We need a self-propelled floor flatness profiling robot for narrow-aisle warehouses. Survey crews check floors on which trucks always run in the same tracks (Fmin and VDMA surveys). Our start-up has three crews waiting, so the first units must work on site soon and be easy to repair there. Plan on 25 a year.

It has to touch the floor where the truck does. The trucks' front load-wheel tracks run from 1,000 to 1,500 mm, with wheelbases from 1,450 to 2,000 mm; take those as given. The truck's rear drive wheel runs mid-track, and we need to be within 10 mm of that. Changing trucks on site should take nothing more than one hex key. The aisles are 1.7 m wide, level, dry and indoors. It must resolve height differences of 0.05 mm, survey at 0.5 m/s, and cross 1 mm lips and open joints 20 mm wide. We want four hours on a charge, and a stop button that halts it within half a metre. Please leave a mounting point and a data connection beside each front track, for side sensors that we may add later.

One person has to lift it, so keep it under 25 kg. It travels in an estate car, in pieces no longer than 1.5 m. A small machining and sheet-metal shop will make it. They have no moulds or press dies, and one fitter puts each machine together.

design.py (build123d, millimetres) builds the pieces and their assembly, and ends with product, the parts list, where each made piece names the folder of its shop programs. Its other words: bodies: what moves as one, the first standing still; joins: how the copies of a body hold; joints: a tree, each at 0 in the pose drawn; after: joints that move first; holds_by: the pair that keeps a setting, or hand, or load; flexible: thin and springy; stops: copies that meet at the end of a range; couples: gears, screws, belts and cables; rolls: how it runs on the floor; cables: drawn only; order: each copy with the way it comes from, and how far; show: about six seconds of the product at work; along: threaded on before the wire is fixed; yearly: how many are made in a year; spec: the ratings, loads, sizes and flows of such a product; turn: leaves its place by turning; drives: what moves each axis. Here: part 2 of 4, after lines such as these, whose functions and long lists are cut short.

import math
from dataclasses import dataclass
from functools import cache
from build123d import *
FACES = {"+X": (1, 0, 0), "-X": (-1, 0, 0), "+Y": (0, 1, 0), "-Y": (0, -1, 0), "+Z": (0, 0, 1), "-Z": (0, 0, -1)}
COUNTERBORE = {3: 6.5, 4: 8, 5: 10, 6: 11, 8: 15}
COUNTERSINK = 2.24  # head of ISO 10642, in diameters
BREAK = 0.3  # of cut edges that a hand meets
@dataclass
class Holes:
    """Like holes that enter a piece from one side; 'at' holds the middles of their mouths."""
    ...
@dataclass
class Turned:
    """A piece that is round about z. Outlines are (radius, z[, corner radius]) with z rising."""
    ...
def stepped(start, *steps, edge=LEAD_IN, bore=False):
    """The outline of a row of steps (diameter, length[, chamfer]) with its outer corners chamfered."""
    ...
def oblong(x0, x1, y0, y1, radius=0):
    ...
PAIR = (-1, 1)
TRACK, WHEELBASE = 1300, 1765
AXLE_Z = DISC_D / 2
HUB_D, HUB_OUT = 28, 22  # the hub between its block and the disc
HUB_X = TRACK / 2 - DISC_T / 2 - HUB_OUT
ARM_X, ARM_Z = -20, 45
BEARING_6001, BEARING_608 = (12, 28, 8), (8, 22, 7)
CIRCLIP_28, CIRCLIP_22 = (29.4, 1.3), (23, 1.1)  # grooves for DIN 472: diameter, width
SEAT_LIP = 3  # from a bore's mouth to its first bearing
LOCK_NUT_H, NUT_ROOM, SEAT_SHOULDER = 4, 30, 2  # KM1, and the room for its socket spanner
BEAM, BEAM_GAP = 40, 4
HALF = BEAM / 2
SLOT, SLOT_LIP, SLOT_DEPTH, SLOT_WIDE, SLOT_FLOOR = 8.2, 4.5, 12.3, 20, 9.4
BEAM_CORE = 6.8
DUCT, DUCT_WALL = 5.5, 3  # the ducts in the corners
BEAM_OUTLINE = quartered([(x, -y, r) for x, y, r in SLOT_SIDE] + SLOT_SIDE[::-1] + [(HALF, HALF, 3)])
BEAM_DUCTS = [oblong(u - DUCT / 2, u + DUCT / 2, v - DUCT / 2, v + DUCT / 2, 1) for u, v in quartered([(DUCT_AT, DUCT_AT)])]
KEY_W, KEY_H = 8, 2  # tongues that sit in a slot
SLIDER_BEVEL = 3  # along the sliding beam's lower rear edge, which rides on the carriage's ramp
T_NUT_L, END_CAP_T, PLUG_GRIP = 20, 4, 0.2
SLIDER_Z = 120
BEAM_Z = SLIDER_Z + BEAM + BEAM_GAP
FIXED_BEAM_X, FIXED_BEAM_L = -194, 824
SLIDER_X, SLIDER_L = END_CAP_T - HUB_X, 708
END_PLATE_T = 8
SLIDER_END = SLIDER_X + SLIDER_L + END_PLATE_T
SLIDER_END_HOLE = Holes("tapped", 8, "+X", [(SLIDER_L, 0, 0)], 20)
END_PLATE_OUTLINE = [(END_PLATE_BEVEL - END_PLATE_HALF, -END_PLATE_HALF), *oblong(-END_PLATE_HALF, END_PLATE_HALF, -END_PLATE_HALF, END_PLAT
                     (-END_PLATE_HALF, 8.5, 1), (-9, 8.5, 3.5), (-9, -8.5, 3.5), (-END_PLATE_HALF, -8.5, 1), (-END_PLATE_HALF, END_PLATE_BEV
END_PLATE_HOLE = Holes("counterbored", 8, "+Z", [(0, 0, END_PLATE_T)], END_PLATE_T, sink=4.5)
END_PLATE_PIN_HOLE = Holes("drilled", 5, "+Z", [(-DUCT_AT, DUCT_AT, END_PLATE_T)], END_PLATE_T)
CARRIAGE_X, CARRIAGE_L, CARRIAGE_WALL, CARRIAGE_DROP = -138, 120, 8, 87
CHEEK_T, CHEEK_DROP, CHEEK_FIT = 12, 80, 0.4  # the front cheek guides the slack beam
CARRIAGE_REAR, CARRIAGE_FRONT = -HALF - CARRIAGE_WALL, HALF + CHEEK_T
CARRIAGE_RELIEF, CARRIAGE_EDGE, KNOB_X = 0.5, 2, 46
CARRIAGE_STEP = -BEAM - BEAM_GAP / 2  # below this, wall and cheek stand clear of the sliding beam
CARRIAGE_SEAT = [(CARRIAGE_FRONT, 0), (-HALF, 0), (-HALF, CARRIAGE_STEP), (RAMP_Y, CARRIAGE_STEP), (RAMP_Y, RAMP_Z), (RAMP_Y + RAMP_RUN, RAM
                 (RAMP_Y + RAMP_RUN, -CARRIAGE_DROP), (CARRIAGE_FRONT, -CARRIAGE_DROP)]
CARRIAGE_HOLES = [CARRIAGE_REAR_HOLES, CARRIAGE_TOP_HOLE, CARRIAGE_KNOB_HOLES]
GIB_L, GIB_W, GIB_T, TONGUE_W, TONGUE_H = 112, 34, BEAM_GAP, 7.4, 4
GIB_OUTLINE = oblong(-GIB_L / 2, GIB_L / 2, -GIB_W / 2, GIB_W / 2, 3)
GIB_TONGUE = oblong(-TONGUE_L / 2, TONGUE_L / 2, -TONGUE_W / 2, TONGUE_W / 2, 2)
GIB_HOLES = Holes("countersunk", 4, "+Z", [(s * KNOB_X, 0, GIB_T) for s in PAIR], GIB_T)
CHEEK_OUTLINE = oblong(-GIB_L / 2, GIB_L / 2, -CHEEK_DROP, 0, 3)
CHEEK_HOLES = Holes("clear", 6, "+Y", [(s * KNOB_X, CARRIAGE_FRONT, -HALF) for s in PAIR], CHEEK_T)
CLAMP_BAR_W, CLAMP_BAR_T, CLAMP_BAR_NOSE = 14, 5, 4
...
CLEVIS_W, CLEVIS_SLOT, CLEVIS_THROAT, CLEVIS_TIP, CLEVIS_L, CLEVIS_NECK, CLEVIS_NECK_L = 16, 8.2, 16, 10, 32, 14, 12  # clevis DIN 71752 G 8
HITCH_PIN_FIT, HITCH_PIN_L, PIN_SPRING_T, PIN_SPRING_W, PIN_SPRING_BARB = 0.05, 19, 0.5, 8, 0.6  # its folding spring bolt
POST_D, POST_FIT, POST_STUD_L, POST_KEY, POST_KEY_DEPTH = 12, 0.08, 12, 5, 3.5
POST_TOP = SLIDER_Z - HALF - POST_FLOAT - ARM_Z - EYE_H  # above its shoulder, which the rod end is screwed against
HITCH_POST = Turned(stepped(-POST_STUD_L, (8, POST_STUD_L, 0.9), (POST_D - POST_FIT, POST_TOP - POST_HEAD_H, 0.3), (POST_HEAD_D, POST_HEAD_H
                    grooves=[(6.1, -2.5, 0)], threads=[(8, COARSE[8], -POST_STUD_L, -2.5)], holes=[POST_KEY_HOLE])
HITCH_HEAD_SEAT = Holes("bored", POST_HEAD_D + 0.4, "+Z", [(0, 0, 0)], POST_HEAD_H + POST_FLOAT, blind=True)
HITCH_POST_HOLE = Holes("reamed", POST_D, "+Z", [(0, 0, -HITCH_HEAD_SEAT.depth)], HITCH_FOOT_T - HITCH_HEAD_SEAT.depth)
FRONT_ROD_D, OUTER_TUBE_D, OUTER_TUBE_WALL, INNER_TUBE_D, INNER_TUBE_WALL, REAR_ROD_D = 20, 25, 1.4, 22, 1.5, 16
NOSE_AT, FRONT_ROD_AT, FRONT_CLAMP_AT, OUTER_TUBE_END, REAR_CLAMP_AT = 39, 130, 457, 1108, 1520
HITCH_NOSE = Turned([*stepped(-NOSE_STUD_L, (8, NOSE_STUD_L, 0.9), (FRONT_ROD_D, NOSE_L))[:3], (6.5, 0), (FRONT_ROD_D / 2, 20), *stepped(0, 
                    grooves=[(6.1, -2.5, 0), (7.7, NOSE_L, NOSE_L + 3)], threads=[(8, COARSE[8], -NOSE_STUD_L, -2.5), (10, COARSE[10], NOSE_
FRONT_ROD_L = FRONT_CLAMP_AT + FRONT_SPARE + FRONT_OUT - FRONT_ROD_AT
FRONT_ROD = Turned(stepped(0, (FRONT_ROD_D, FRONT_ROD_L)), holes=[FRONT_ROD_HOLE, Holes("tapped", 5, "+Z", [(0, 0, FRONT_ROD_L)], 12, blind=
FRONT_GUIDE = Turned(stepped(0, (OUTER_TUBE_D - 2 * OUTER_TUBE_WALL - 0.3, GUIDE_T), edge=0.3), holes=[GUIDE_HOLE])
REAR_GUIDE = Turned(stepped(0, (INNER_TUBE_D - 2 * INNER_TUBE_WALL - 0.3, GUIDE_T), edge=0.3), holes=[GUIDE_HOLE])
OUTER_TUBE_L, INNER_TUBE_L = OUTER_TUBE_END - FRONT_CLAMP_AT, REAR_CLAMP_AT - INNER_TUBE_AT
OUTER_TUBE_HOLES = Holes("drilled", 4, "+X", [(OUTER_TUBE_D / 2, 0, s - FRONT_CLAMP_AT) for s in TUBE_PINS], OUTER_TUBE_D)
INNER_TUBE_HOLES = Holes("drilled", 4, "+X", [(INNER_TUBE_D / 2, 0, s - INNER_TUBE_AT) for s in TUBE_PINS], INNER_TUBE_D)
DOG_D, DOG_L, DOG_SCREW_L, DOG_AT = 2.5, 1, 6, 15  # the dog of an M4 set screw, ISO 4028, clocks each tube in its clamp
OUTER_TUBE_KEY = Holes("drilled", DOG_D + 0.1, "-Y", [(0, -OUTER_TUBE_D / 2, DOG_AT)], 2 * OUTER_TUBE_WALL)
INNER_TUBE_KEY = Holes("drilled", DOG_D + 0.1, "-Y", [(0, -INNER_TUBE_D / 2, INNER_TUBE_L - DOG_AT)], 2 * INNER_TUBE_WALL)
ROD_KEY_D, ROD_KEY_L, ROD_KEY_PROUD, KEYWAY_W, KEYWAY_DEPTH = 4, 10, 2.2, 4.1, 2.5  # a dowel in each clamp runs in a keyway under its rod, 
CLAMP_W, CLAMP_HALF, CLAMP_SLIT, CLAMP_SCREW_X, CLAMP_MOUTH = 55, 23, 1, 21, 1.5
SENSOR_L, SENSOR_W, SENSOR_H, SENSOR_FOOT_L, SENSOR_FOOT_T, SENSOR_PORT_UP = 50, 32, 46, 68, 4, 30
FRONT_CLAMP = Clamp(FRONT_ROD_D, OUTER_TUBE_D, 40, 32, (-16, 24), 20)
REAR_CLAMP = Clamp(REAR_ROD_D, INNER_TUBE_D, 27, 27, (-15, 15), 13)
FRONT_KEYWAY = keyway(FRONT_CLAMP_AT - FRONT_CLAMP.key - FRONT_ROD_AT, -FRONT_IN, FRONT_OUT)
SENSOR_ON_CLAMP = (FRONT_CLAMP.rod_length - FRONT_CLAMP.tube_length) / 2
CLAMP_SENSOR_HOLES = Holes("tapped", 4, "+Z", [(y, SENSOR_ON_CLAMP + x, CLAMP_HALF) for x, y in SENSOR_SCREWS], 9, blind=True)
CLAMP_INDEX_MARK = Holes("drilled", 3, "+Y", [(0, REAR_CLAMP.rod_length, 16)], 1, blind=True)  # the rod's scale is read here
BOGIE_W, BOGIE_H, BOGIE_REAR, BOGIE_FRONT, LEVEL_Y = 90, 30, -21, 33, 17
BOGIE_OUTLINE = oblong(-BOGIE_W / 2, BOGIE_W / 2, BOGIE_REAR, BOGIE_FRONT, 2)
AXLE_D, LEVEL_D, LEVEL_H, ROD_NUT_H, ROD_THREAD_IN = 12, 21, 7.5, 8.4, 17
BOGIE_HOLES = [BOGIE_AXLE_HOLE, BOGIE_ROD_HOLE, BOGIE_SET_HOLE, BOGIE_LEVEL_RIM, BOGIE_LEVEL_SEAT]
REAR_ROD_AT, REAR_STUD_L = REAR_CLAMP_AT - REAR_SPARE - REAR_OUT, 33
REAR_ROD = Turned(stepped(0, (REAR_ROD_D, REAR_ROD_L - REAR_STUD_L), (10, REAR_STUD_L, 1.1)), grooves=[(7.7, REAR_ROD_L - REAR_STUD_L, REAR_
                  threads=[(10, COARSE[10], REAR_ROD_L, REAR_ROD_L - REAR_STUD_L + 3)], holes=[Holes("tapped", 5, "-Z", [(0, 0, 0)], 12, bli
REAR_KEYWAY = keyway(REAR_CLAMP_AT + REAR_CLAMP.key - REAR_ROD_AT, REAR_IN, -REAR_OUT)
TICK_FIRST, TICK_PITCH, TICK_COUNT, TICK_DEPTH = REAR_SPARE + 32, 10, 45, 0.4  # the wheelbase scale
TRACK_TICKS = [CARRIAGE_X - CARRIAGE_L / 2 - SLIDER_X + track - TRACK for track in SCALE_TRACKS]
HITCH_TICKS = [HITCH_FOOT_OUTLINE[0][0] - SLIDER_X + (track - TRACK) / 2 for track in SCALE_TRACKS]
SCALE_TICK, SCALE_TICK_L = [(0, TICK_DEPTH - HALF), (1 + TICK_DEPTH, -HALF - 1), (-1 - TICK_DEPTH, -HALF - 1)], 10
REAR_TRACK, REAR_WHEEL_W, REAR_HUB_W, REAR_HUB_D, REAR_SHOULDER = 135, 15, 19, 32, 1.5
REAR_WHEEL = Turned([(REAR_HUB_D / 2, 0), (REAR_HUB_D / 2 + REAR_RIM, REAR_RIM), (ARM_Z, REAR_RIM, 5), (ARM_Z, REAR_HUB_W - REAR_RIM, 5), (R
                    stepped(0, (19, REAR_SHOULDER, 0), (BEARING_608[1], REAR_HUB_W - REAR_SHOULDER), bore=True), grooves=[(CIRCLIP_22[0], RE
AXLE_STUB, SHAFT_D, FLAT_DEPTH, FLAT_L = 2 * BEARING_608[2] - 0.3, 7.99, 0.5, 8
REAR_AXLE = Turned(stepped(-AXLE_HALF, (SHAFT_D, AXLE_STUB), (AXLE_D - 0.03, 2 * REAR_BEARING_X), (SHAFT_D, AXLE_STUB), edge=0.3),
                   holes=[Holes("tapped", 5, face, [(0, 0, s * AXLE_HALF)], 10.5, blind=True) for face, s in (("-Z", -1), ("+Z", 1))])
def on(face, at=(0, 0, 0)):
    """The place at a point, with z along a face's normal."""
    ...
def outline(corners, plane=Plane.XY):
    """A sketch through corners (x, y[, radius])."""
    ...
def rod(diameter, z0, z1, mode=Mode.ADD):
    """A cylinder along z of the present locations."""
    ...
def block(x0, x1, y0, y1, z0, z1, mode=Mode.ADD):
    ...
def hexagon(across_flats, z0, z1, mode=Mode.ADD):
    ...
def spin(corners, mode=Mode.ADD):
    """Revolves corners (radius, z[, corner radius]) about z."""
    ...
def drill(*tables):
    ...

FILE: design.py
def turn(sizes):
    """The round body of a turned piece, with its grooves and holes."""
    spin([*sizes.outside, *(sizes.inside[::-1] or [(0, sizes.outside[-1][1]), (0, sizes.outside[0][1])])])
    for root, z0, z1 in sizes.grooves:
        spin(oblong(0, root / 2, z0, z1) if sizes.inside else oblong(root / 2, root, z0, z1), Mode.SUBTRACT)
    drill(*sizes.holes)


def gear_case(case):
    """The bores of a hub's drive, with the groove for the bearings' circlip."""
    drill(*case.values())
    with Locations(on(case["seat"].face, case["seat"].at[0])):
        rod(CIRCLIP_28[0], -SEAT_LIP, CIRCLIP_28[1] - SEAT_LIP, Mode.SUBTRACT)


def flat(diameter, middle, length=FLAT_L):
    """A flat for a set screw on the +x side of a shaft."""
    block(diameter / 2 - FLAT_DEPTH, diameter, -diameter, diameter, middle - length / 2, middle + length / 2, Mode.SUBTRACT)


def cut_keyway(corners, diameter):
    """A keyway in the -y side of a rod."""
    extrude(outline(corners, Plane.XZ.offset(diameter / 2)), -KEYWAY_DEPTH, mode=Mode.SUBTRACT)


def bent(corners, thickness, plane):
    """The section of a sheet whose one face runs through the corners; the other lies to its left. Bends have an inner radius of one thickness."""
    ways = [(Vector(b) - Vector(a)).normalized() for a, b in zip(corners, corners[1:])]
    face, back = [], []
    for corner, a, b in zip(corners, [ways[0], *ways], [*ways, ways[-1]]):
        bend = round(a.cross(b).Z)
        across = Vector(-a.Y, a.X) + Vector(-b.Y, b.X) * abs(bend)
        face.append((*corner, thickness * {0: 0, 1: 2, -1: 1}[bend]))
        back.append((corner[0] + across.X * thickness, corner[1] + across.Y * thickness, thickness * {0: 0, 1: 1, -1: 2}[bend]))
    return outline(face + back[::-1], plane)


def break_edges(sheet, thickness):
    """Breaks a sheet's cut edges on both sides: those between its narrow faces and its broad ones."""
    narrow = sheet.faces().filter_by(lambda face: 2 * face.area < thickness * face.outer_wire().length)
    broad = sheet.faces() - narrow
    chamfer(narrow.edges() & broad.edges(), BREAK)


def tooth_gaps(teeth, z):
    """The gaps of an involute spur gear with a pressure angle of 20 degrees; a tooth stands on +x."""
    pitch = MODULE * teeth / 2
    base, root, tip = pitch * math.cos(math.radians(20)), pitch - 1.25 * MODULE, pitch + 1.2 * MODULE
    roll = lambda r: math.tan(math.acos(base / r)) - math.acos(base / r)
    half = lambda r: (math.pi * MODULE + BACKLASH) / (4 * pitch) + roll(max(r, base)) - roll(pitch)
    low = max(root, base)
    flank = [(r * math.cos(half(r)), r * math.sin(half(r))) for r in (low + (tip - low) * k / 4 for k in range(5))]
    foot = [(root * math.cos(half(root)), root * math.sin(half(root)))] * (root < base)
    with BuildSketch(Plane.XY.offset(z), mode=Mode.PRIVATE) as gaps:
        with BuildLine():
            Spline(flank)
            Spline([(x, -y) for x, y in flank])
            Line(flank[-1], (flank[-1][0], -flank[-1][1]))
            Polyline(flank[0], *foot, *[(x, -y) for x, y in foot + flank[:1]])
        gap = make_face(mode=Mode.PRIVATE)
        with PolarLocations(0, teeth, 180 / teeth):
            add(gap)
    return gaps.sketch


def beam_section():
    with BuildSketch(Plane.YZ) as section:
        add(outline(BEAM_OUTLINE))
        Circle(BEAM_CORE / 2, mode=Mode.SUBTRACT)
        for duct in BEAM_DUCTS:
            add(outline(duct), mode=Mode.SUBTRACT)
    return section.sketch


def clamp_half(clamp, side):
    """The upper (1) or lower (-1) half of a split block."""
    extrude(outline(clamp.outline, Plane.XY.offset(side * CLAMP_SLIT / 2)), side * (CLAMP_HALF - CLAMP_SLIT / 2))
    with Locations(on("+Y")):
        rod(clamp.rod, 0, clamp.rod_length, Mode.SUBTRACT)
        rod(clamp.tube, -clamp.tube_length, 0, Mode.SUBTRACT)
        rod(clamp.tube, clamp.rod_length - CLAMP_MOUTH, clamp.rod_length, Mode.SUBTRACT)
    drill(*([clamp.cap_holes] if side > 0 else [clamp.base_holes, clamp.dog_hole, clamp.key_hole]))


# ================================================================ Made pieces: cross beam
def make_fixed_beam():
    with BuildPart() as beam:
        extrude(beam_section(), FIXED_BEAM_L)
        with Locations(on(BEAM_STOP_HOLE.face, BEAM_STOP_HOLE.at[0])):
            rod(BEAM_STOP_HOLE.size, -BEAM, 0, Mode.SUBTRACT)
    return beam.part


def make_sliding_beam():
    with BuildPart() as beam:
        extrude(beam_section(), SLIDER_L)
        extrude(outline([(-HALF, -HALF), (SLIDER_BEVEL - HALF, -HALF), (-HALF, SLIDER_BEVEL - HALF)], Plane.YZ), SLIDER_L, mode=Mode.SUBTRACT)
        for slot in SLIDER_CABLE_SLOTS:
            extrude(outline(slot, Plane.XY.offset(-HALF)), CABLE_SLOT_DEPTH, mode=Mode.SUBTRACT)
        drill(SLIDER_END_HOLE, SLIDER_FOOT_HOLES)
        for ticks, plane in ((TRACK_TICKS, Plane.XY.offset(6)), (HITCH_TICKS, Plane.XZ.offset(5))):  # on the rear face and the underside, clear of slot and bevel
            tick = extrude(outline(SCALE_TICK, plane), SCALE_TICK_L, mode=Mode.PRIVATE)
            with Locations(*[(x, 0, 0) for x in ticks]):
                add(tick, mode=Mode.SUBTRACT)
    return beam.part


def make_end_plate():
    with BuildPart() as plate:
        extrude(outline(END_PLATE_OUTLINE), END_PLATE_T)
        drill(END_PLATE_HOLE, END_PLATE_PIN_HOLE)
    return plate.part


def make_carriage():
    with BuildPart() as carriage:
        block(-CARRIAGE_L / 2, CARRIAGE_L / 2, CARRIAGE_REAR, CARRIAGE_FRONT, -CARRIAGE_DROP, CARRIAGE_WALL)
        chamfer(carriage.faces().sort_by(Axis.Z)[-1].edges(), CARRIAGE_EDGE)
        extrude(outline(CARRIAGE_SEAT, Plane.YZ), CARRIAGE_L / 2, both=True, mode=Mode.SUBTRACT)
        drill(*CARRIAGE_HOLES)
    return carriage.part


def make_carriage_cheek():
    with BuildPart() as cheek:
        extrude(outline(CHEEK_OUTLINE, Plane.XZ.offset(-CARRIAGE_FRONT)), CHEEK_T)
        block(-GIB_L / 2, GIB_L / 2, HALF, HALF + CHEEK_FIT, -CHEEK_DROP, CARRIAGE_STEP, Mode.SUBTRACT)
        drill(CHEEK_HOLES)
    return cheek.part


def make_gib():
    with BuildPart() as gib:
        extrude(outline(GIB_OUTLINE), GIB_T)
        extrude(outline(GIB_TONGUE), GIB_T + TONGUE_H)
        drill(GIB_HOLES)
    return gib.part


def make_clamp_bar():
    with BuildPart() as bar:
        block(-GIB_L / 2, GIB_L / 2, -CLAMP_BAR_W / 2, CLAMP_BAR_W / 2, -CLAMP_BAR_T, 0)
        block(-GIB_L / 2, GIB_L / 2, -TONGUE_W / 2, TONGUE_W / 2, 0, CLAMP_BAR_NOSE)
        drill(CLAMP_BAR_HOLES)
    return bar.part


def make_left_bracket():
    with BuildPart() as bracket:
        extrude(outline(BRACKET_SIDE, Plane.XZ.offset(-CASE_FRONT)), CASE_FRONT + HALF)
        extrude(outline(BRACKET_FACE, Plane.XZ.offset(HALF)), -BRACKET_REAR - HALF)
        extrude(outline(BRACKET_KEY, Plane.XY.offset(CASE_HALF)), KEY_H)
        extrude(outline(BRACKET_WELL, Plane.XY.offset(CASE_HALF)), -BRACKET_WELL_DEPTH, mode=Mode.SUBTRACT)
        gear_case(BRACKET_CASE)
        drill(*BRACKET_HOLES)
    return bracket.part


def make_hub_block():
    with BuildPart() as hub:
        extrude(outline(BLOCK_SIDE, Plane.YZ), -BLOCK_L)
        gear_case(BLOCK_CASE)
        drill(*BLOCK_HOLES)
    return hub.part


def make_hub_shaft():
    with BuildPart() as shaft:
        turn(HUB_SHAFT)
        extrude(tooth_gaps(GEAR_TEETH, -GEAR_IN - GEAR_W), GEAR_W, dir=(0, 0, 1), mode=Mode.SUBTRACT)
        with Locations((0, 0, HUB_OUT + SPIGOT_L)):
            Cone(0, SPIGOT_CENTRE_D / 2, SPIGOT_CENTRE_D / 2 / math.tan(math.radians(30)), align=(Align.CENTER, Align.CENTER, Align.MAX), mode=Mode.SUBTRACT)
    return shaft.part


def make_motor_gear():
    with BuildPart() as gear:
        turn(MOTOR_GEAR)
        extrude(tooth_gaps(GEAR_TEETH, MOTOR_GEAR_L - GEAR_W), GEAR_W, dir=(0, 0, 1), mode=Mode.SUBTRACT)
        block(0, MOTOR_KEYWAY, -MOTOR_KEY / 2, MOTOR_KEY / 2, 0, MOTOR_GEAR_L, Mode.SUBTRACT)
    return gear.part


def make_gear_cover():
    with BuildPart() as cover:
        extrude(outline(COVER_OUTLINE), COVER_T)
        drill(*COVER_HOLES)
    return cover.part


def make_inner_spacer():
    with BuildPart() as spacer:
        turn(INNER_SPACER)
    return spacer.part


def make_outer_spacer():
    with BuildPart() as spacer:
        turn(OUTER_SPACER)
    return spacer.part


def make_disc():
    with BuildPart() as disc:
        turn(DISC)
    return disc.part


def make_boss():
    with BuildPart() as boss:
        turn(BOSS)
    return boss.part


def make_chain_foot():
    with BuildPart() as foot:
        extrude(outline(CHAIN_FOOT_OUTLINE), CHAIN_FOOT_H)
        drill(CHAIN_FOOT_HOLES)
    return foot.part


def make_chain_tray():
    half = CHAIN_TRAY_W / 2
    with BuildPart() as tray:
        extrude(bent([(-half, CHAIN_TRAY_H), (-half, 0), (half, 0), (half, CHAIN_TRAY_H)], TRAY_T, Plane.YZ), CHAIN_TRAY_L)
        drill(CHAIN_TRAY_HOLES)
    return tray.part


# ================================================================ Made pieces: box
def make_rear_panel():
    with BuildPart() as panel:
        extrude(outline(PANEL_OUTLINE, Plane.XZ.offset(HALF)), PLATE)
        extrude(outline(PANEL_RELIEF, Plane.XZ.offset(HALF)), PANEL_RELIEF_DEPTH, mode=Mode.SUBTRACT)
        face, relief, back = panel.faces().filter_by(Axis.Y).sort_by(Axis.Y)
        chamfer([*face.edges(), *back.edges(), relief.edges().sort_by(Axis.X)[0]], BREAK)
        drill(*PANEL_HOLES)
        mouths = panel.faces().sort_by(Axis.Y)[0].edges().filter_by(GeomType.CIRCLE)
        chamfer(mouths.filter_by(lambda mouth: math.isclose(2 * mouth.radius, COUNTERBORE[PANEL_BEAM_HOLES.size])), BREAK)
    return panel.part


def make_cap_peg():
    with BuildPart() as peg:
        turn(CAP_PEG)
    return peg.part


def make_base_frame():
    with BuildPart() as frame:
        extrude(outline(FRAME_OUTLINE), -PLATE)
        for slot in (FRAME_CABLE_SLOT, FRAME_DOWEL_SLOT):
            extrude(outline(slot), -PLATE, mode=Mode.SUBTRACT)
        drill(*FRAME_HOLES)
    return frame.part


def make_castor_post():
    with BuildPart() as post:
        turn(CASTOR_POST)
    return post.part


def make_front_plate():
    with BuildPart() as plate:
        extrude(outline(FRONT_OUTLINE, Plane.XZ), -PLATE)
        extrude(outline(FRONT_WINDOW, Plane.XZ), -PLATE, mode=Mode.SUBTRACT)
        extrude(outline(FRONT_REBATE, Plane.XZ), -SCREEN_T - 0.2, mode=Mode.SUBTRACT)
        drill(FRONT_FRAME_HOLES)
    return plate.part


def make_screen():
    with BuildPart() as screen:
        extrude(outline(SCREEN_OUTLINE), SCREEN_T)
    return screen.part


def make_hood():
    with BuildPart() as hood:
        extrude(bent([(BOX_L, 0), (BOX_L, BOX_H), (0, BOX_H), (0, 0)], SKIN, Plane.XZ.offset(-LEG_FRONT)), LEG_FRONT - BOX_REAR)
        extrude(outline(BOX_PLAN), BOX_H, mode=Mode.INTERSECT)
        for notch in (BEAM_NOTCH, CHAIN_NOTCH):
            extrude(outline(notch, Plane.YZ), SKIN, mode=Mode.SUBTRACT)
        for opening in (HUB_NOTCH, SERVICE_OPENING):
            extrude(outline(opening, Plane.YZ.offset(BOX_L)), -SKIN, mode=Mode.SUBTRACT)
        break_edges(hood, SKIN)
        drill(HOOD_SWITCH_HOLE, HOOD_BUTTON_HOLES, HOOD_LAMP_HOLE, HOOD_SIDE_HOLES, HOOD_NUT_HOLES)
    return hood.part


def make_service_cover():
    with BuildPart() as cover:
        extrude(outline(SERVICE_OUTLINE), COVER_T)
        drill(SERVICE_HOLES)
    return cover.part


def make_hood_wall():
    height = BOX_H - SKIN
    with BuildPart() as wall:
        extrude(bent([(LEG_X, LEG_FRONT), (LEG_X, BOX_FRONT), (SKIN, BOX_FRONT)], SKIN, Plane.XY), height)
        fillet(wall.edges().filter_by(Axis.Y).group_by(Axis.X)[0].sort_by(Axis.Z)[-1], SKIN)
        break_edges(wall, SKIN)
        drill(WALL_JACK_HOLE)
    return wall.part


def make_hood_rail():
    with BuildPart() as rail:
        block(0, RAIL_X1 - RAIL_X0, -RAIL / 2, RAIL / 2, -RAIL / 2, RAIL / 2)
        drill(RAIL_HOLES)
    return rail.part


def make_floor():
    with BuildPart() as floor:
        extrude(outline(FLOOR_OUTLINE), -SKIN)
        extrude(bent([(FLOOR_FRONT, -SKIN), (SPLASH_Y, -SKIN), (SPLASH_Y, SPLASH_UP), (SPLASH_END, SPLASH_UP)], SKIN, Plane.YZ.offset(SPLASH_X0)), SPLASH_X1 - SPLASH_X0)
        extrude(outline(FLOOR_WINDOW), -SKIN, mode=Mode.SUBTRACT)
        break_edges(floor, SKIN)
        drill(FLOOR_PANEL_HOLES, FLOOR_SPLASH_HOLES, FLOOR_FUSE_HOLE, FLOOR_NUT_HOLES, FLOOR_CHAIN_HOLES, FLOOR_CHAIN_TRAY_HOLE)
    return floor.part


def make_battery_tray():
    x, y, rim, corner = TRAY_L / 2, TRAY_W / 2, TRAY_H - TRAY_T, 2 * TRAY_T
    with BuildPart() as tray:
        extrude(bent([(-x - TRAY_FLANGE, rim), (-x, rim), (-x, 0), (x, 0), (x, rim), (x + TRAY_FLANGE, rim)], TRAY_T, Plane.XZ), y - corner, both=True)
        break_edges(tray, TRAY_T)
        with BuildPart() as sides:
            extrude(bent([(-y, TRAY_H - 0.5), (-y, 0), (y, 0), (y, TRAY_H - 0.5)], TRAY_T, Plane.YZ), x - corner - TRAY_RELIEF, both=True)
            break_edges(sides, TRAY_T)
        drill(TRAY_HOLES, TRAY_STRAP_HOLES)
    return tray.part


def make_battery_strap():
    x, y, top = STRAP_L / 2, STRAP_SPAN / 2, STRAP_H - TRAY_T
    with BuildPart() as strap:
        extrude(bent([(-x - STRAP_FLANGE, 0), (TRAY_T - x, 0), (TRAY_T - x, top), (x - TRAY_T, top), (x - TRAY_T, 0), (x + STRAP_FLANGE, 0)], TRAY_T, Plane.XZ), STRAP_W / 2, both=True)
        extrude(bent([(y, STRAP_H - STRAP_EAR), (y, STRAP_H), (-y, STRAP_H), (-y, STRAP_H - STRAP_EAR)], TRAY_T, Plane.YZ), STRAP_W / 2, both=True)
        drill(STRAP_NUT_HOLES)
    return strap.part


def bare_board():
    extrude(outline(oblong(-BOARD_L / 2, BOARD_L / 2, -BOARD_W / 2, BOARD_W / 2, BOARD_R)), BOARD_T)
    with Locations(*BOARD_SCREWS):
        rod(BOARD_HOLE_D, 0, BOARD_T, Mode.SUBTRACT)


def make_sensor_board():
    with BuildPart() as board:
        bare_board()
    return board.part


def make_control_board():
    with BuildPart() as board:
        bare_board()
    return board.part


def make_motor_board():
    with BuildPart() as board:
        bare_board()
    return board.part

# ================================================================ Made pieces: hitch, arm and bogie
def make_hitch_foot():
    with BuildPart() as foot:
        extrude(outline(HITCH_FOOT_OUTLINE), -HITCH_FOOT_T)
        extrude(outline(HITCH_KEY), KEY_H)
        drill(HITCH_FOOT_HOLES, HITCH_HEAD_SEAT, HITCH_POST_HOLE)
    return foot.part


def make_hitch_post():
    with BuildPart() as post:
        turn(HITCH_POST)
        hexagon(POST_KEY, POST_TOP - POST_KEY_DEPTH, POST_TOP, Mode.SUBTRACT)
    return post.part


def make_hitch_nose():
    with BuildPart() as nose:
        turn(HITCH_NOSE)
    return nose.part


def make_front_rod():
    with BuildPart() as front:
        turn(FRONT_ROD)
        cut_keyway(FRONT_KEYWAY, FRONT_ROD_D)
    return front.part


def make_front_guide():
    with BuildPart() as guide:
        turn(FRONT_GUIDE)
    return guide.part


def make_rear_guide():
    with BuildPart() as guide:
        turn(REAR_GUIDE)
    return guide.part


def pinned_tube(diameter, wall, length, holes):
    spin(oblong(diameter / 2 - wall, diameter / 2, 0, length))
    with Locations(*[on(holes.face, at) for at in holes.at]):
        rod(holes.size, -diameter, 0, Mode.SUBTRACT)


def make_outer_tube():
    with BuildPart() as tube:
        pinned_tube(OUTER_TUBE_D, OUTER_TUBE_WALL, OUTER_TUBE_L, OUTER_TUBE_HOLES)
        drill(OUTER_TUBE_KEY)
    return tube.part


def make_inner_tube():
    with BuildPart() as tube:
        pinned_tube(INNER_TUBE_D, INNER_TUBE_WALL, INNER_TUBE_L, INNER_TUBE_HOLES)
        drill(INNER_TUBE_KEY)
    return tube.part


def make_front_clamp_cap():
    with BuildPart() as cap:
        clamp_half(FRONT_CLAMP, 1)
        drill(CLAMP_SENSOR_HOLES)
    return cap.part


def make_front_clamp_base():
    with BuildPart() as base:
        clamp_half(FRONT_CLAMP, -1)
    return base.part


def make_rear_clamp_cap():
    with BuildPart() as cap:
        clamp_half(REAR_CLAMP, 1)
        drill(CLAMP_INDEX_MARK)
    return cap.part


def make_rear_clamp_base():
    with BuildPart() as base:
        clamp_half(REAR_CLAMP, -1)
    return base.part


def make_rear_rod():
    top = REAR_ROD_D / 2
    with BuildPart() as rear:
        turn(REAR_ROD)
        cut_keyway(REAR_KEYWAY, REAR_ROD_D)
        tick = extrude(outline([(top - TICK_DEPTH, 0), (top + 1, -1 - TICK_DEPTH), (top + 1, 1 + TICK_DEPTH)], Plane.YZ), top, both=True, mode=Mode.PRIVATE)
        with Locations(*[(0, 0, TICK_FIRST + k * TICK_PITCH) for k in range(TICK_COUNT)]):
            add(tick, mode=Mode.SUBTRACT)
    return rear.part


def make_bogie_block():
    with BuildPart() as bogie:
        extrude(outline(BOGIE_OUTLINE), BOGIE_H / 2, both=True)
        drill(*BOGIE_HOLES)
    return bogie.part


def make_rear_axle():
    with BuildPart() as axle:
        turn(REAR_AXLE)
        flat(AXLE_D, 0)
    return axle.part


def make_rear_wheel():
    with BuildPart() as wheel:
        turn(REAR_WHEEL)
    return wheel.part


# ================================================================ Bought pieces
SOCKET_KEY = {3: 2.5, 4: 3, 5: 4, 6: 5, 8: 6}
CAP_HEAD = {3: 5.5, 4: 7, 5: 8.5, 6: 10}
BUTTON_HEAD = {3: 5.7, 4: 7.6, 5: 9.5, 6: 10.5, 8: 14}
NUTS = {"ISO4032 M4": (4, 7, 3.2), "ISO4032 M10": (10, 16, ROD_NUT_H), "ISO4035 M8": (8, 13, 4), "ISO4035 M8x1": (8, 13, 4), "ISO7040 M10": (10, 16, 8.4)}
WASHERS = {"ISO7089 M5": (5.3, 10, 1), "ISO7089 M6": (6.4, 12, 1.6), "ISO7089 M10": (10.5, 20, 2), "washer ISO 7093 M4": (4.3, 12, 1), "washer ISO 7093 M6": (6.4, 18, 1.6)}
CLINCH_NUTS = {"CLINCH M3": (3, 4.2, 6.3, 1.5), "CLINCH M4": (4, 5.4, 7.9, 2)}
FASTENERS = {
    "Carriage screw": "ISO7380 M6x16", "Cheek screw": "ISO7380 M6x25", "Cheek washer": "washer ISO 7093 M6", "Gib screw": "ISO10642 M4x12", "Knob washer": "ISO7089 M6",
    "End screw": "ISO7380 M8x20", "Top handle screw": "ISO4762 M6x16", "Panel handle screw": "ISO4762 M6x25",
    "Bracket screw": "ISO7380 M6x16", "Boss screw": "ISO4762 M5x16", "Disc screw": "ISO7380 M4x16",
    "Motor screw": "ISO4762 M3x8", "End washer": "washer ISO 7093 M4", "End washer screw": "ISO7380 M4x8", "Cover screw": "ISO7380 M3x8",
    "Block screw": "ISO10642 M6x20", "Block dowel": "ISO2338 4x16", "Frame screw": "ISO4762 M6x18", "Castor washer": "ISO7089 M10", "Castor nut": "ISO7040 M10",
    "Panel screw": "ISO4762 M5x12", "Rail screw": "ISO10642 M3x16", "Edge screw": "ISO10642 M3x16", "Hood screw": "ISO7380 M4x10", "Service screw": "ISO7380 M3x8", "Service nut": "CLINCH M3",
    "Front screw": "ISO10642 M4x16", "Floor screw": "ISO10642 M3x10", "Splash screw": "ISO7380 M4x10",
    "Bond screw": "ISO10642 M4x16", "Bond nut": "ISO4032 M4", "Jack nut": "ISO4035 M8x1",
    "Tray screw": "ISO7380 M4x8", "Tray nut": "CLINCH M4", "Strap screw": "ISO7380 M3x6", "Strap nut": "CLINCH M3", "Chain screw": "ISO7380 M3x8", "Chain tray screw": "ISO7380 M3x6", "Chain foot screw": "ISO4762 M3x20",
    "Sensor screw": "ISO4762 M4x10", "Detector screw": "ISO4762 M4x16", "Board screw": "ISO4762 M3x6",
    "Hitch screw": "ISO7380 M6x16", "Clevis nut": "ISO4035 M8", "Guide screw": "ISO10642 M5x16", "Rod key": f"ISO2338 {ROD_KEY_D}x{ROD_KEY_L}",
    "Clamp screw": "ISO4762 M5x30", "Rod nut": "ISO4032 M10", "Axle set screw": "ISO4026 M4x8", "Axle washer": "ISO7089 M5", "Axle screw": "ISO4762 M5x10"}
SPRING_PINS = {"End pin": (5, 12), "Frame pin": (8, 12), "Tube pin": (4, OUTER_TUBE_D)}  # ISO 8752


@cache
def make_screw(standard, d, length):
    r, tip = d / 2, 0.12 * d
    shank = [(0, -length), (r - tip, -length), (r, tip - length)]
    with BuildPart() as screw:
        if standard == "ISO4762":
            top, key, head = d, SOCKET_KEY[d], CAP_HEAD[d] / 2
            spin(shank + [(r, 0), (head, 0), (head, 0.9 * d), (head - 0.1 * d, d), (0, d)])
        elif standard == "ISO7380":
            top, key, head = 0.55 * d, SOCKET_KEY[d] - 0.5 - 0.5 * (d > 4), BUTTON_HEAD[d] / 2
            spin(shank + [(r, 0), (head, 0), (head, top, 0.85 * top), (0, top)])
        elif standard == "ISO10642":
            top, key = 0, SOCKET_KEY[d] - 0.5 - 0.5 * (d > 4)
            spin(shank + [(r, r - r * COUNTERSINK), (r * COUNTERSINK, 0), (0, 0)])
        else:
            top, key = 0, r
            spin(shank + [(r, 0), (0, 0)])
        hexagon(key, top - 0.45 * d, top, Mode.SUBTRACT)
    return screw.part


@cache
def make_nut(d, across_flats, height, collar=0):
    with BuildPart() as nut:
        hexagon(across_flats, 0, height)
        edge = 0.06 * across_flats
        spin([(d / 2, 0), (across_flats / 2, 0), (0.58 * across_flats, edge), (0.58 * across_flats, height - edge), (across_flats / 2, height), (d / 2, height)], Mode.INTERSECT)
        if collar:
            spin([(d / 2, height), (0.47 * across_flats, height), (0.4 * across_flats, height + collar), (d / 2, height + collar)])
    return nut.part


@cache
def make_ring(bore, outside, height):
    with BuildPart() as ring:
        spin(oblong(bore / 2, outside / 2, 0, height))
    return ring.part


@cache
def make_dowel(d, length):
    with BuildPart() as dowel:
        turn(Turned(stepped(0, (d, length), edge=0.1 * d)))
    return dowel.part


@cache
def make_spring_pin(d, length):
    """As it sits in its hole; free, it is 0.4 wider."""
    with BuildPart() as pin:
        turn(Turned(stepped(0, (d, length), edge=0.1 * d), [(0.3 * d, 0), (0.3 * d, length)]))
        block(0, d, -0.05 * d, 0.05 * d, 0, length, Mode.SUBTRACT)
    return pin.part


@cache
def make_dog_screw():
    """Its origin is on the shoulder round the dog."""
    with BuildPart() as screw:
        turn(Turned(stepped(-DOG_L, (DOG_D, DOG_L, 0.1), (4, DOG_SCREW_L - DOG_L, 0.3))))
        hexagon(2, DOG_SCREW_L - DOG_L - 2, DOG_SCREW_L - DOG_L, Mode.SUBTRACT)
    return screw.part


@cache
def make_clinch_nut(d, shank, body, height):
    with BuildPart() as nut:
        turn(Turned(stepped(-0.9, (shank, 0.9), (body, height), edge=0), [(d / 2, -0.9), (d / 2, height)]))
    return nut.part


def fastener(name):
    """The standard part that is bought for a job."""
    if name in SPRING_PINS:
        return make_spring_pin(*SPRING_PINS[name])
    bought = FASTENERS[name]
    if bought in NUTS:
        return make_nut(*NUTS[bought], collar=3 * bought.startswith("ISO7040"))
    if bought in WASHERS:
        return make_ring(*WASHERS[bought])
    if bought in CLINCH_NUTS:
        return make_clinch_nut(*CLINCH_NUTS[bought])
    standard, size = bought.split()
    d, length = map(int, size.lstrip("M").split("x"))
    return make_dowel(d, length) if standard == "ISO2338" else make_screw(standard, d, length)


@cache
def make_bearing_inner(bore, outside, width):
    with BuildPart() as ring:
        turn(Turned(stepped(0, (bore + 0.32 * (outside - bore), width), edge=0), stepped(0, (bore, width), edge=0.3, bore=True)))
    return ring.part


@cache
def make_bearing_outer(bore, outside, width):
    """The outer ring with the balls and seals."""
    seal, land = (bore + 0.32 * (outside - bore)) / 2 + 0.1, (outside - 0.32 * (outside - bore)) / 2
    with BuildPart() as ring:
        turn(Turned(stepped(0, (outside, width), edge=0.3), [(land, 0), (land, 0.3), (seal, 0.3), (seal, width - 0.3), (land, width - 0.3), (land, width)]))
    return ring.part


@cache
def make_circlip(bore, groove, thickness):
    with BuildPart() as clip:
        spin(oblong(bore / 2 - 1.8, groove / 2, 0, thickness))
        block(-3, 3, 0, bore, 0, thickness, Mode.SUBTRACT)
    return clip.part


def make_lock_nut():
    with BuildPart() as nut:
        spin([(6, 0), (8.5, 0), (11, 1), (11, LOCK_NUT_H), (6, LOCK_NUT_H)])
        with PolarLocations(0, 4):
            block(9, 12, -1.5, 1.5, 0, LOCK_NUT_H, Mode.SUBTRACT)
    return nut.part


@cache
def make_t_nut(d, threads=(0,)):
    """Its origin is on the beam's face."""
    side = [(3.9, -3), (3.9, -SLOT_LIP), (7, -SLOT_LIP), (7, -8), (4.5, -10.5)]
    with BuildPart() as nut:
        extrude(outline(side + [(-y, z) for y, z in side[::-1]], Plane.YZ.offset(threads[0] - T_NUT_L / 2)), threads[-1] - threads[0] + T_NUT_L)
        with Locations(*[(x, 0) for x in threads]):
            rod(d, -SLOT_DEPTH, 0, Mode.SUBTRACT)
    return nut.part


def make_slot_cover(length):
    side = [(3, -1), (3, -5.5), (4, -5.5), (4.5, -SLOT_LIP), (4.05, -SLOT_LIP), (4.05, 0)]
    with BuildPart() as cover:
        extrude(outline(side + [(-y, z) for y, z in side[::-1]], Plane.YZ), length)
    return cover.part


def make_end_cap():
    with BuildPart() as cap:
        extrude(outline(oblong(-HALF, HALF, -HALF, HALF, 3)), END_CAP_T)
        rod(BEAM_CORE + PLUG_GRIP, -10, 0)
    return cap.part


def make_bore_plug():
    wall = (NUT_ROOM + PLUG_GRIP) / 2
    with BuildPart() as plug:
        spin([(0, -1.5), (wall - 1.5, -1.5), (wall - 1.5, -6), (wall, -6), (wall, 0, 0.5), (0, 0)])
    return plug.part


def make_cable_grommet():
    with BuildPart() as grommet:
        with BuildSketch():
            SlotOverall(CABLE_SLOT_L + PLUG_GRIP, CABLE_SLOT_W + PLUG_GRIP)
            SlotOverall(CABLE_SLOT_L - 1.6, CABLE_SLOT_W - 1.6, mode=Mode.SUBTRACT)
        extrude(amount=DUCT_WALL)
    return grommet.part


def make_handle():
    x = HANDLE_L / 2
    arch = [(x, 0), (x - 2, HANDLE_H, 16), (2 - x, HANDLE_H, 16), (-x, 0), (19 - x, 0), (22 - x, HANDLE_H - 12, 8), (x - 22, HANDLE_H - 12, 8), (x - 19, 0)]
    with BuildPart() as handle:
        extrude(outline(arch, Plane.XZ), HANDLE_W / 2, both=True)
        fillet([e for face in handle.faces().filter_by(Axis.Y) for e in face.edges() if e.center().Z > 1], 3.5)
        drill(Holes("counterbored", 6, "+Z", [(s * HANDLE_PITCH / 2, 0, HANDLE_H) for s in PAIR], HANDLE_H, sink=HANDLE_H - HANDLE_SEAT))
    return handle.part


def make_star_knob():
    with BuildPart() as knob:
        spin([(0, -20), (2.4, -20), (3, -19.4), (3, 0), (7, 0), (7, 7), (16, 10), (16, 20, 3), (0, 20)])
        with PolarLocations(20, 7):
            rod(12, 7, 20, Mode.SUBTRACT)
    return knob.part


def make_drag_chain():
    with BuildPart() as chain:
        with BuildLine(Plane.XZ) as path:
            FilletPolyline([(x - CHAIN_X, z - CHAIN_Z) for x, z in CHAIN_LINE], radius=CHAIN_R)
        with BuildSketch(Plane.YZ):
            Rectangle(CHAIN_W, CHAIN_H)
            Rectangle(CHAIN_W - 2 * CHAIN_WALL, CHAIN_H - 2 * CHAIN_WALL, mode=Mode.SUBTRACT)
        line = path.wire()
        sweep(path=line)
        gap = extrude(outline([(-3.5, CHAIN_H / 2 + 1), (0, 0.5), (3.5, CHAIN_H / 2 + 1)], Plane.XZ), CHAIN_W, both=True, mode=Mode.PRIVATE)
        links = [k * CHAIN_PITCH / line.length for k in range(1, int(line.length / CHAIN_PITCH) - 1)]
        with Locations(*[Plane(line @ s, x_dir=line % s, z_dir=Vector(0, 1, 0).cross(line % s)).location for s in links]):
            add(gap, mode=Mode.SUBTRACT)
        block(0, CHAIN_SCREWS[1] + 5, -CHAIN_W / 2, CHAIN_W / 2, -CHAIN_H / 2, CHAIN_TAB - CHAIN_H / 2)
        drill(Holes("clear", 3, "+Z", [(x, 0, CHAIN_TAB - CHAIN_H / 2) for x in CHAIN_SCREWS], CHAIN_TAB),
              Holes("drilled", CHAIN_PIN_D + 0.1, "+Y", [(CHAIN_END_X + CHAIN_PIN_X - CHAIN_X, CHAIN_W / 2, CHAIN_HIGH - CHAIN_Z)], CHAIN_W))
    return chain.part


def make_drag_chain_end():
    """The bracket of the chain's moving end, with a cheek and a pin on each side of the last link; its origin is that of the chain foot."""
    (x0, y0, _), (x1, _, _), half, middle = *CHAIN_FOOT_OUTLINE[:2], CHAIN_W / 2 + 0.1, -CHAIN_END_T - CHAIN_H / 2
    with BuildPart() as end:
        block(x0, x1, y0, half, -CHAIN_END_T, 0)
        block(x0, x1, y0, -half, -CHAIN_END_T - CHAIN_TAB, 0)
        for face, s in (("+Y", 1), ("-Y", -1)):
            block(CHAIN_PIN_X - 5, CHAIN_PIN_X + 5, *sorted((s * half, s * (half + CHAIN_END_T))), middle - 4, 0)
            with Locations(on(face, (CHAIN_PIN_X, s * half, middle))):
                rod(CHAIN_PIN_D, -CHAIN_WALL, 0)
        drill(Holes("clear", 3, "+Z", [(x, y, 0) for x, y, _ in CHAIN_FOOT_HOLES.at], CHAIN_END_T + CHAIN_TAB))
    return end.part


def make_panel_unit(thread, length, bezel, button, height):
    """A switch, lamp or fuse holder with a threaded barrel; the panel's face is z = 0."""
    with BuildPart() as unit:
        spin([(0, -length), (thread / 2, -length), (thread / 2, 0), (bezel / 2, 0), (bezel / 2, 2.5, 1), (button / 2, 2.5), (button / 2, height, min(button / 3, height - 3)), (0, height)])
    return unit.part


def make_side_lamp():
    with BuildPart() as lamp:
        spin([(0, -14), (6, -14), (6, 0), (9, 0), (9, 12, 1), (6, 12), (4, 34, 3), (0, 34)])
    return lamp.part


def make_charge_jack():
    with BuildPart() as jack:
        turn(Turned(stepped(-13, (6.5, 5), (8, 8), (10, 2), edge=0)))
        rod(5.6, -7, 2, Mode.SUBTRACT)
    return jack.part


def make_sensor_socket():
    with BuildPart() as socket:
        turn(Turned(stepped(-17, (13, 9), (SOCKET_THREAD, 8), (21, 4))))
        rod(12, -4, 4, Mode.SUBTRACT)
    return socket.part


def make_sensor_plug():
    with BuildPart() as plug:
        spin([(0, -7), (6, -7), (6, 0), (7.5, 0), (7.5, 11), (7, 11), (7, 28), (4, 34), (3.5, 42), (0, 42)])
    return plug.part


def make_usb_socket():
    with BuildPart() as socket:
        turn(Turned(stepped(-20, (17, 12), (20, 8), (28, 3), (PEG_D, 7))))
        block(-4.2, 4.2, -3.8, 3.8, 0, 10, Mode.SUBTRACT)  # USB type B
    return socket.part


def make_usb_cap():
    mouth = PEG_D / 2 - 0.25
    with BuildPart() as cap:
        spin([(mouth, 0), (14, 0), (14, PEG_H + 3, 2), (0, PEG_H + 3), (0, PEG_H - 1), (mouth, PEG_H - 1)])
    return cap.part


def make_bond_lug():
    with BuildPart() as lug:
        rod(8, 0, 0.8)
        block(-2, 2, 0, 14, 0, 0.8)
        rod(4.3, 0, 0.8, Mode.SUBTRACT)
    return lug.part


def make_inclinometer():
    with BuildPart() as sensor:
        extrude(outline(oblong(-SENSOR_FOOT_L / 2, SENSOR_FOOT_L / 2, -SENSOR_W / 2, SENSOR_W / 2, 2)), SENSOR_FOOT_T)
        extrude(outline(oblong(-SENSOR_L / 2, SENSOR_L / 2, -SENSOR_W / 2, SENSOR_W / 2, 2)), SENSOR_H)
        chamfer(sensor.faces().sort_by(Axis.Z)[-1].edges(), 0.8)
        with Locations(on("+X", (SENSOR_L / 2, 0, SENSOR_PORT_UP))):
            rod(15, 0, 8)
            rod(12, 0, 8, Mode.SUBTRACT)
        drill(Holes("clear", 4, "+Z", [(x, y, SENSOR_FOOT_T) for x, y in SENSOR_SCREWS], SENSOR_FOOT_T))
    return sensor.part


def make_laser_detector():
    with BuildPart() as detector:
        extrude(outline(oblong(-55, 55, -10, 14, 3)), 48)
        block(-48, 48, 12, 14, 26, 38, Mode.SUBTRACT)
        drill(Holes("drilled", 4, "-Z", [(s * DETECTOR_SCREW_X, 0, 0) for s in PAIR], 10))
    return detector.part


def make_battery():
    with BuildPart() as pack:
        block(-BATTERY_L / 2, BATTERY_L / 2, -BATTERY_W / 2, BATTERY_W / 2, 0, BATTERY_H)
        fillet(pack.edges().filter_by(Axis.X), 4)
        extrude(outline(XT30, Plane(on("+X", BATTERY_PORT))), -XT30_IN, mode=Mode.SUBTRACT)
        with Locations(on("+X", BATTERY_PORT)), GridLocations(0, XT30_PITCH, 1, 2):
            rod(XT30_PIN + 0.08, -XT30_IN, -1)  # split pins, which spring
    return pack.part


def make_battery_plug():
    with BuildPart() as plug:
        extrude(outline(XT30, Plane.XY.offset(-XT30_IN)), XT30_IN + 8)
        with GridLocations(0, XT30_PITCH, 1, 2):
            rod(XT30_PIN, -XT30_IN, 8, Mode.SUBTRACT)
    return plug.part


def make_wire_saddle():
    """Its origin is on the wall; leads along x are pushed in through its gate."""
    with BuildPart() as saddle:
        extrude(outline(oblong(-9.5, 9.5, -9.5, 9.5, 2)), 1.5)
        extrude(outline(oblong(-7.5, 7.5, 0, 21, 2), Plane.YZ), 2.5, both=True)
        extrude(outline(oblong(-6, 6, 1.5, 19.5, 1), Plane.YZ), 2.5, both=True, mode=Mode.SUBTRACT)
        block(-2.5, 2.5, -0.5, 0.5, 19, 21, Mode.SUBTRACT)
    return saddle.part


def make_flat_clip():
    """Its origin is on the wall; leads along x lie side by side under its arm."""
    with BuildPart() as clip:
        extrude(outline(oblong(-12, 12, 0, 7.5, 1), Plane.YZ), 7.5, both=True)
        extrude(outline([(-11, 1.5), (12, 1.5), (12, 4.5), (11, 4.5), (11, 6.5), (-11, 6.5)], Plane.YZ), 7.5, both=True, mode=Mode.SUBTRACT)
    return clip.part


def make_battery_pad():
    with BuildPart() as pad:
        block(-35, 35, -STRAP_W / 2, STRAP_W / 2, 0, PAD_T + 1)
    return pad.part


@cache
def make_board_spacer(height):
    with BuildPart() as spacer:
        hexagon(5.5, 0, height)
        rod(3, -6, 0)
        rod(3, height - 6, height, Mode.SUBTRACT)
    return spacer.part


def make_motor_case():
    """Gearhead, motor and encoder; its origin is on the mounting face."""
    with BuildPart() as motor:
        turn(Turned(stepped(-MOTOR_L, (28, 12), (MOTOR_D - 1, 42), (MOTOR_D, 36, 0.3), (MOTOR_PILOT - 0.03, 2, 0.3))))
        rod(10.1, -12, 2, Mode.SUBTRACT)
        drill(Holes("drilled", 3, "+Z", [(x, y, 0) for x, y in MOTOR_SCREWS], 7))
        extrude(outline([(x, y + MOTOR_PORT_UP) for x, y in MOTOR_PLUG], Plane.XY.offset(-MOTOR_L)), MOTOR_PORT_IN, mode=Mode.SUBTRACT)
        with Locations((0, MOTOR_PORT_UP, -MOTOR_L)):
            half, top = LATCH_W / 2 + MOTOR_PORT_FIT, LATCH_UP + LATCH_T
            block(-half, half, 0, top, 0, MOTOR_PORT_IN, Mode.SUBTRACT)
            block(-half, half, 0, top + LATCH_BARB + MOTOR_PORT_FIT, 4, MOTOR_PORT_IN, Mode.SUBTRACT)
    return motor.part


def make_motor_plug():
    """Its origin is on the end of the motor; the latch is pressed down to pull it."""
    top, root = LATCH_UP + LATCH_T, 2 - MOTOR_PLUG_OUT
    latch = [(0, -MOTOR_PLUG_OUT), (top, -MOTOR_PLUG_OUT), (top, 4), (top + LATCH_BARB, 4), (top, 6), (LATCH_UP, 6), (LATCH_UP, root), (0, root)]
    with BuildPart() as plug:
        extrude(outline(MOTOR_PLUG, Plane.XY.offset(-MOTOR_PLUG_OUT)), MOTOR_PLUG_OUT + MOTOR_PORT_IN)
        extrude(outline(latch, Plane.YZ), LATCH_W / 2, both=True)
    return plug.part


def make_motor_output():
    """The shaft with its key."""
    with BuildPart() as shaft:
        turn(Turned(stepped(-11.9, (10, 11.9 + MOTOR_COLLAR, 0), (MOTOR_SHAFT_D - 0.02, MOTOR_SHAFT_L - MOTOR_COLLAR, 0.3)), holes=[Holes("drilled", 4, "+Z", [(0, 0, MOTOR_SHAFT_L)], 9)]))
        block(3, MOTOR_KEYWAY - 0.2, 0.01 - MOTOR_KEY / 2, MOTOR_KEY / 2 - 0.01, MOTOR_COLLAR + 1, MOTOR_SHAFT_L - 1)
    return shaft.part


def make_castor_stem():
    """The stem with the upper race of the swivel."""
    with BuildPart() as stem:
        turn(Turned(stepped(-CASTOR_HEAD, (40, CASTOR_HEAD - 5, 2), (14, 5, 0), (CASTOR_STEM, CASTOR_STEM_L, 1))))
        hexagon(19, -5, 0)
        rod(14, -CASTOR_HEAD - 6, -CASTOR_HEAD)
        rod(30, -CASTOR_HEAD - 9, -CASTOR_HEAD - 6)
    return stem.part


def make_castor_fork():
    """The fork with its axle bolt."""
    _, y, z = CASTOR_AXLE
    inner, top = CASTOR_W / 2 + 3.5, -CASTOR_HEAD - 0.05
    with BuildPart() as fork:
        extrude(outline([(19, top), (-19, top), (y - 11, z - 9, 8), (y + 7, z - 9, 8)], Plane.YZ), inner + 2.5, both=True)
        block(-inner, inner, -CASTOR_D, CASTOR_D, -CASTOR_H, top - 5.9, Mode.SUBTRACT)
        rod(14.1, top - 6, top, Mode.SUBTRACT)
        with Locations(on("+X", CASTOR_AXLE)):
            rod(8, -inner, inner)
            for s in PAIR:
                rod(13, *sorted((s * (inner + 2.5), s * (inner + 7))))
    return fork.part


def make_castor_wheel():
    half, hub = CASTOR_W / 2, CASTOR_W / 2 + 3.3
    side = [(4.04, hub), (10, hub), (12, 5), (26, 5), (28, half), (CASTOR_D / 2, half, 6)]
    with BuildPart() as wheel:
        spin(side + [(r, -z, *corner) for r, z, *corner in side[::-1]])
    return wheel.part


def make_rod_end():
    """The eye with its lining; its origin is the middle of the ball."""
    with BuildPart() as eye:
        turn(Turned(stepped(EYE_NECK, (EYE_SHANK, EYE_H - EYE_NECK - 5), (16, 5)), holes=[Holes("drilled", 8, "+Z", [(0, 0, EYE_H)], EYE_THREAD)]))
        block(-EYE_W / 2, EYE_W / 2, -5, 5, 0, EYE_NECK)
        with Locations(on("+X")):
            rod(EYE_D, -EYE_W / 2, EYE_W / 2)
        Sphere(EYE_BALL / 2 + 0.02, rotation=(0, 90, 0), mode=Mode.SUBTRACT)
    return eye.part


def make_rod_end_ball():
    with BuildPart() as ball:
        Sphere(EYE_BALL / 2)
        rod(2 * EYE_BALL, -EYE_BALL_W / 2, EYE_BALL_W / 2, Mode.INTERSECT)
        rod(EYE_BORE, -EYE_BALL, EYE_BALL, Mode.SUBTRACT)
    return ball.part


def make_clevis():
    """Its origin is the middle of its pin, and its neck points back."""
    half, shoulder = CLEVIS_W / 2, CLEVIS_NECK_L - CLEVIS_L
    with BuildPart() as clevis:
        extrude(outline([(shoulder, -half), (CLEVIS_TIP, -half, 6), (CLEVIS_TIP, half, 6), (shoulder, half)], Plane.YZ), half, both=True)
        block(-CLEVIS_SLOT / 2, CLEVIS_SLOT / 2, -CLEVIS_THROAT, CLEVIS_TIP, -half, half, Mode.SUBTRACT)
        with Locations(on("-Y")):
            rod(CLEVIS_NECK, -shoulder, CLEVIS_L)
            rod(8, CLEVIS_THROAT, CLEVIS_L, Mode.SUBTRACT)
        with Locations(on("+X")):
            rod(EYE_BORE, -half, half, Mode.SUBTRACT)
    return clevis.part


def make_hitch_pin():
    """Its origin is on the clevis' cheek; the spring is riveted under its head."""
    with BuildPart() as pin:
        turn(Turned(stepped(-HITCH_PIN_L, (EYE_BORE - HITCH_PIN_FIT, HITCH_PIN_L + PIN_SPRING_T, 1), (11, 2))))
    return pin.part


def make_hitch_pin_spring():
    """A leaf along the cheek, and a bow that snaps down over the clevis' neck; its origin is that of the clevis."""
    cheek, neck, end = CLEVIS_W / 2, CLEVIS_NECK / 2, 1 - CLEVIS_L
    with BuildPart() as spring:
        with Locations(on("+Y")):
            rod(CLEVIS_NECK + 2 * PIN_SPRING_T, end, end + PIN_SPRING_W)
            rod(CLEVIS_NECK, end, end + PIN_SPRING_W, Mode.SUBTRACT)
        block(-cheek, cheek, end, 0, -cheek, -math.sqrt(neck ** 2 - (neck - PIN_SPRING_BARB) ** 2), Mode.SUBTRACT)
        extrude(outline(oblong(end, 6, -6, 6, 3), Plane.YZ.offset(cheek)), PIN_SPRING_T)
        block(neck + PIN_SPRING_T / 2, cheek, end, end + PIN_SPRING_W, -PIN_SPRING_T, PIN_SPRING_T)
        with Locations(on("+X")):
            rod(EYE_BORE - HITCH_PIN_FIT, cheek, cheek + PIN_SPRING_T, Mode.SUBTRACT)
    return spring.part


def make_level():
    with BuildPart() as level:
        spin([(0, 0), (LEVEL_D / 2, 0), (LEVEL_D / 2, LEVEL_H, 1), (0, LEVEL_H)])
    return level.part


# ================================================================ Places
BOX_AT = Pos(BOX_X, 0, BOX_Z)
FRAME_AT = Pos(LEG_MID, 0, FRAME_Z)
CARRIAGE_AT = Pos(CARRIAGE_X, 0, BEAM_Z + HALF)
SLIDER_AT = Pos(SLIDER_X, 0, SLIDER_Z)
END_PLATE_AT = on("+X", (SLIDER_END - END_PLATE_T, 0, SLIDER_Z))
GIB_AT = on("-Z", (CARRIAGE_X, 0, FRAME_Z))
HANDLES_AT = [Pos(TOP_HANDLE_X, 0, BEAM_Z + HALF), on("-Y", (BOX_X + PANEL_HANDLE_X, BOX_REAR, BEAM_Z))]
COVERS = [(CARRIAGE_X + CARRIAGE_L / 2, BOX_X), (TOP_HANDLE_X + HANDLE_L / 2, BOX_X), (TOP_HANDLE_X - 44, TOP_HANDLE_X + 44)]  # spans of the slot covers
BRACKET_AT = Pos(-HUB_X, 0, AXLE_Z)
BLOCK_AT = Pos(HUB_X, 0, AXLE_Z)
HUBS_AT = [on("+X", (HUB_X, 0, AXLE_Z)), on("-X", (-HUB_X, 0, AXLE_Z))]
HUB_BEARINGS_AT = [hub * Pos(0, 0, -depth) for hub in HUBS_AT for depth in (HUB_SEAT_DEPTH, HUB_SHOULDER + BEARING_6001[2])]
MOTORS_AT = [hub * Pos(MOTOR_AHEAD, 0, -MOTOR_IN) for hub in HUBS_AT]
MOTOR_CASES_AT = [motor * Rot(0, 0, turn) for motor, turn in zip(MOTORS_AT, (0, 180))]  # both with their sockets uppermost
MOTOR_GEARS_AT = [motor * Rot(0, 0, 180 / GEAR_TEETH) * Pos(0, 0, MOTOR_COLLAR) for motor in MOTORS_AT]  # half a tooth on, to mesh
CASTOR_AT = Pos(LEG_MID, CASTOR_Y, CASTOR_H)
SERVICE_AT = BOX_AT * on("+X", (BOX_L, BOARD_Y, SERVICE_UP))
FRONT_AT = BOX_AT * Pos(FRONT_X, LEG_FRONT, 0)
TRAY_AT = BOX_AT * Pos(TRAY_X, TRAY_Y, -SKIN - TRAY_H)
BATTERY_AT = TRAY_AT * Pos(BATTERY_X, BATTERY_Y, TRAY_T)
CHAIN_FOOT_AT = Pos(CHAIN_END_X, CHAIN_Y, SLIDER_Z - HALF - CHAIN_FOOT_H)

MOTOR_Z, CONTROL_Z, SENSOR_Z = (FRAME_Z + BOARD_FOOT_H + k * (SPACER_H + BOARD_T) for k in range(3))  # undersides of the boards
BOARDS_AT = [Pos(LEG_MID, BOARD_Y, z) * Rot(0, 0, -90) for z in (MOTOR_Z, CONTROL_Z, SENSOR_Z)]
REAR_RUN_Z, WALL_RUN_Z, TOP_RUN_Z = 81, 172, BOX_Z + BOX_H - SKIN - 4  # leads pass clear of the sliding beam and the chain
SADDLES_AT = [on("+Y", (x, -HALF, REAR_RUN_Z)) for x in (310, 385)] + [on("-Y", (x, BOX_FRONT - SKIN, WALL_RUN_Z)) for x in (280, 370)]
CLIPS_AT = [on("-Z", (x, 41.5, BOX_Z + BOX_H - SKIN)) for x in (490, 580)]
HITCH_FOOT_AT = Pos(ARM_X, 0, SLIDER_Z - HALF)
HITCH_AT = Pos(ARM_X, 0, ARM_Z)
FRONT_CLAMP_PLACE = HITCH_AT * Pos(0, -FRONT_CLAMP_AT, 0)
REAR_CLAMP_PLACE = HITCH_AT * Pos(0, -REAR_CLAMP_AT, 0) * Rot(0, 0, 180)
SENSORS_AT = [FRAME_AT * on("-Z", (SENSOR_X, 0, -PLATE)), FRONT_CLAMP_PLACE * Pos(0, SENSOR_ON_CLAMP, CLAMP_HALF) * Rot(0, 0, 90)]
GUIDES_AT = [HITCH_AT * on("-Y", (0, -FRONT_ROD_AT - FRONT_ROD_L, 0)), HITCH_AT * on("+Y", (0, -REAR_ROD_AT, 0))]
BOGIE_AT = HITCH_AT * Pos(0, -WHEELBASE, 0)
REAR_WHEELS_AT = [BOGIE_AT * on(face, (s * (REAR_TRACK - REAR_HUB_W) / 2, 0, 0)) for face, s in (("+X", 1), ("-X", -1))]
REAR_BEARINGS_AT = [wheel * Pos(0, 0, REAR_SHOULDER + k * BEARING_608[2]) for wheel in REAR_WHEELS_AT for k in (0, 1)]


def seats(place, holes, lift=0):
    """Where the heads of screws bear in a piece's holes; lift is what lies under them."""
    return [place * on(holes.face, at) * Pos(0, 0, lift - holes.sink) for at in holes.at]


def screws(name, place, holes, lift=0):
    return [seat * fastener(name) for seat in seats(place, holes, lift)]


def t_nuts(d, face, beam_z, xs):
    nx, ny, nz = FACES[face]
    return [on(face, (x, ny * HALF, beam_z + nz * HALF)) * make_t_nut(d) for x in xs]


def set_screw(name, place, root, height):
    """A set screw along +x of a shaft's place, with its tip at that radius."""
    screw = fastener(name)
    return place * on("+X", (root + screw.bounding_box().size.Z, 0, height)) * screw


def along_arm(back):
    return HITCH_AT * on("-Y", (0, -back, 0))


def xs(origin, holes):
    return [origin + x for x, _, _ in holes.at]


if __name__ == "__main__":
    handle, knob, end_cap, boss = make_handle(), make_star_knob(), make_end_cap(), make_boss()
    hub_shaft, inner_spacer, outer_spacer, disc, lock_nut = make_hub_shaft(), make_inner_spacer(), make_outer_spacer(), make_disc(), make_lock_nut()
    motor_case, motor_plug, motor_output, motor_gear, gear_cover = make_motor_case(), make_motor_plug(), make_motor_output(), make_motor_gear(), make_gear_cover()
    socket, plug, inclinometer, saddle, flat_clip = make_sensor_socket(), make_sensor_plug(), make_inclinometer(), make_wire_saddle(), make_flat_clip()
    rear_wheel, button = make_rear_wheel(), make_panel_unit(12, 16, 15, 9, 4)
    clip_28, clip_22 = make_circlip(BEARING_6001[1], CIRCLIP_28[0], 1.2), make_circlip(BEARING_608[1], CIRCLIP_22[0], 1)
    bosses_at = seats(BOX_AT, PANEL_BOSS_HOLE) + seats(BRACKET_AT, BRACKET_BOSS_HOLE)
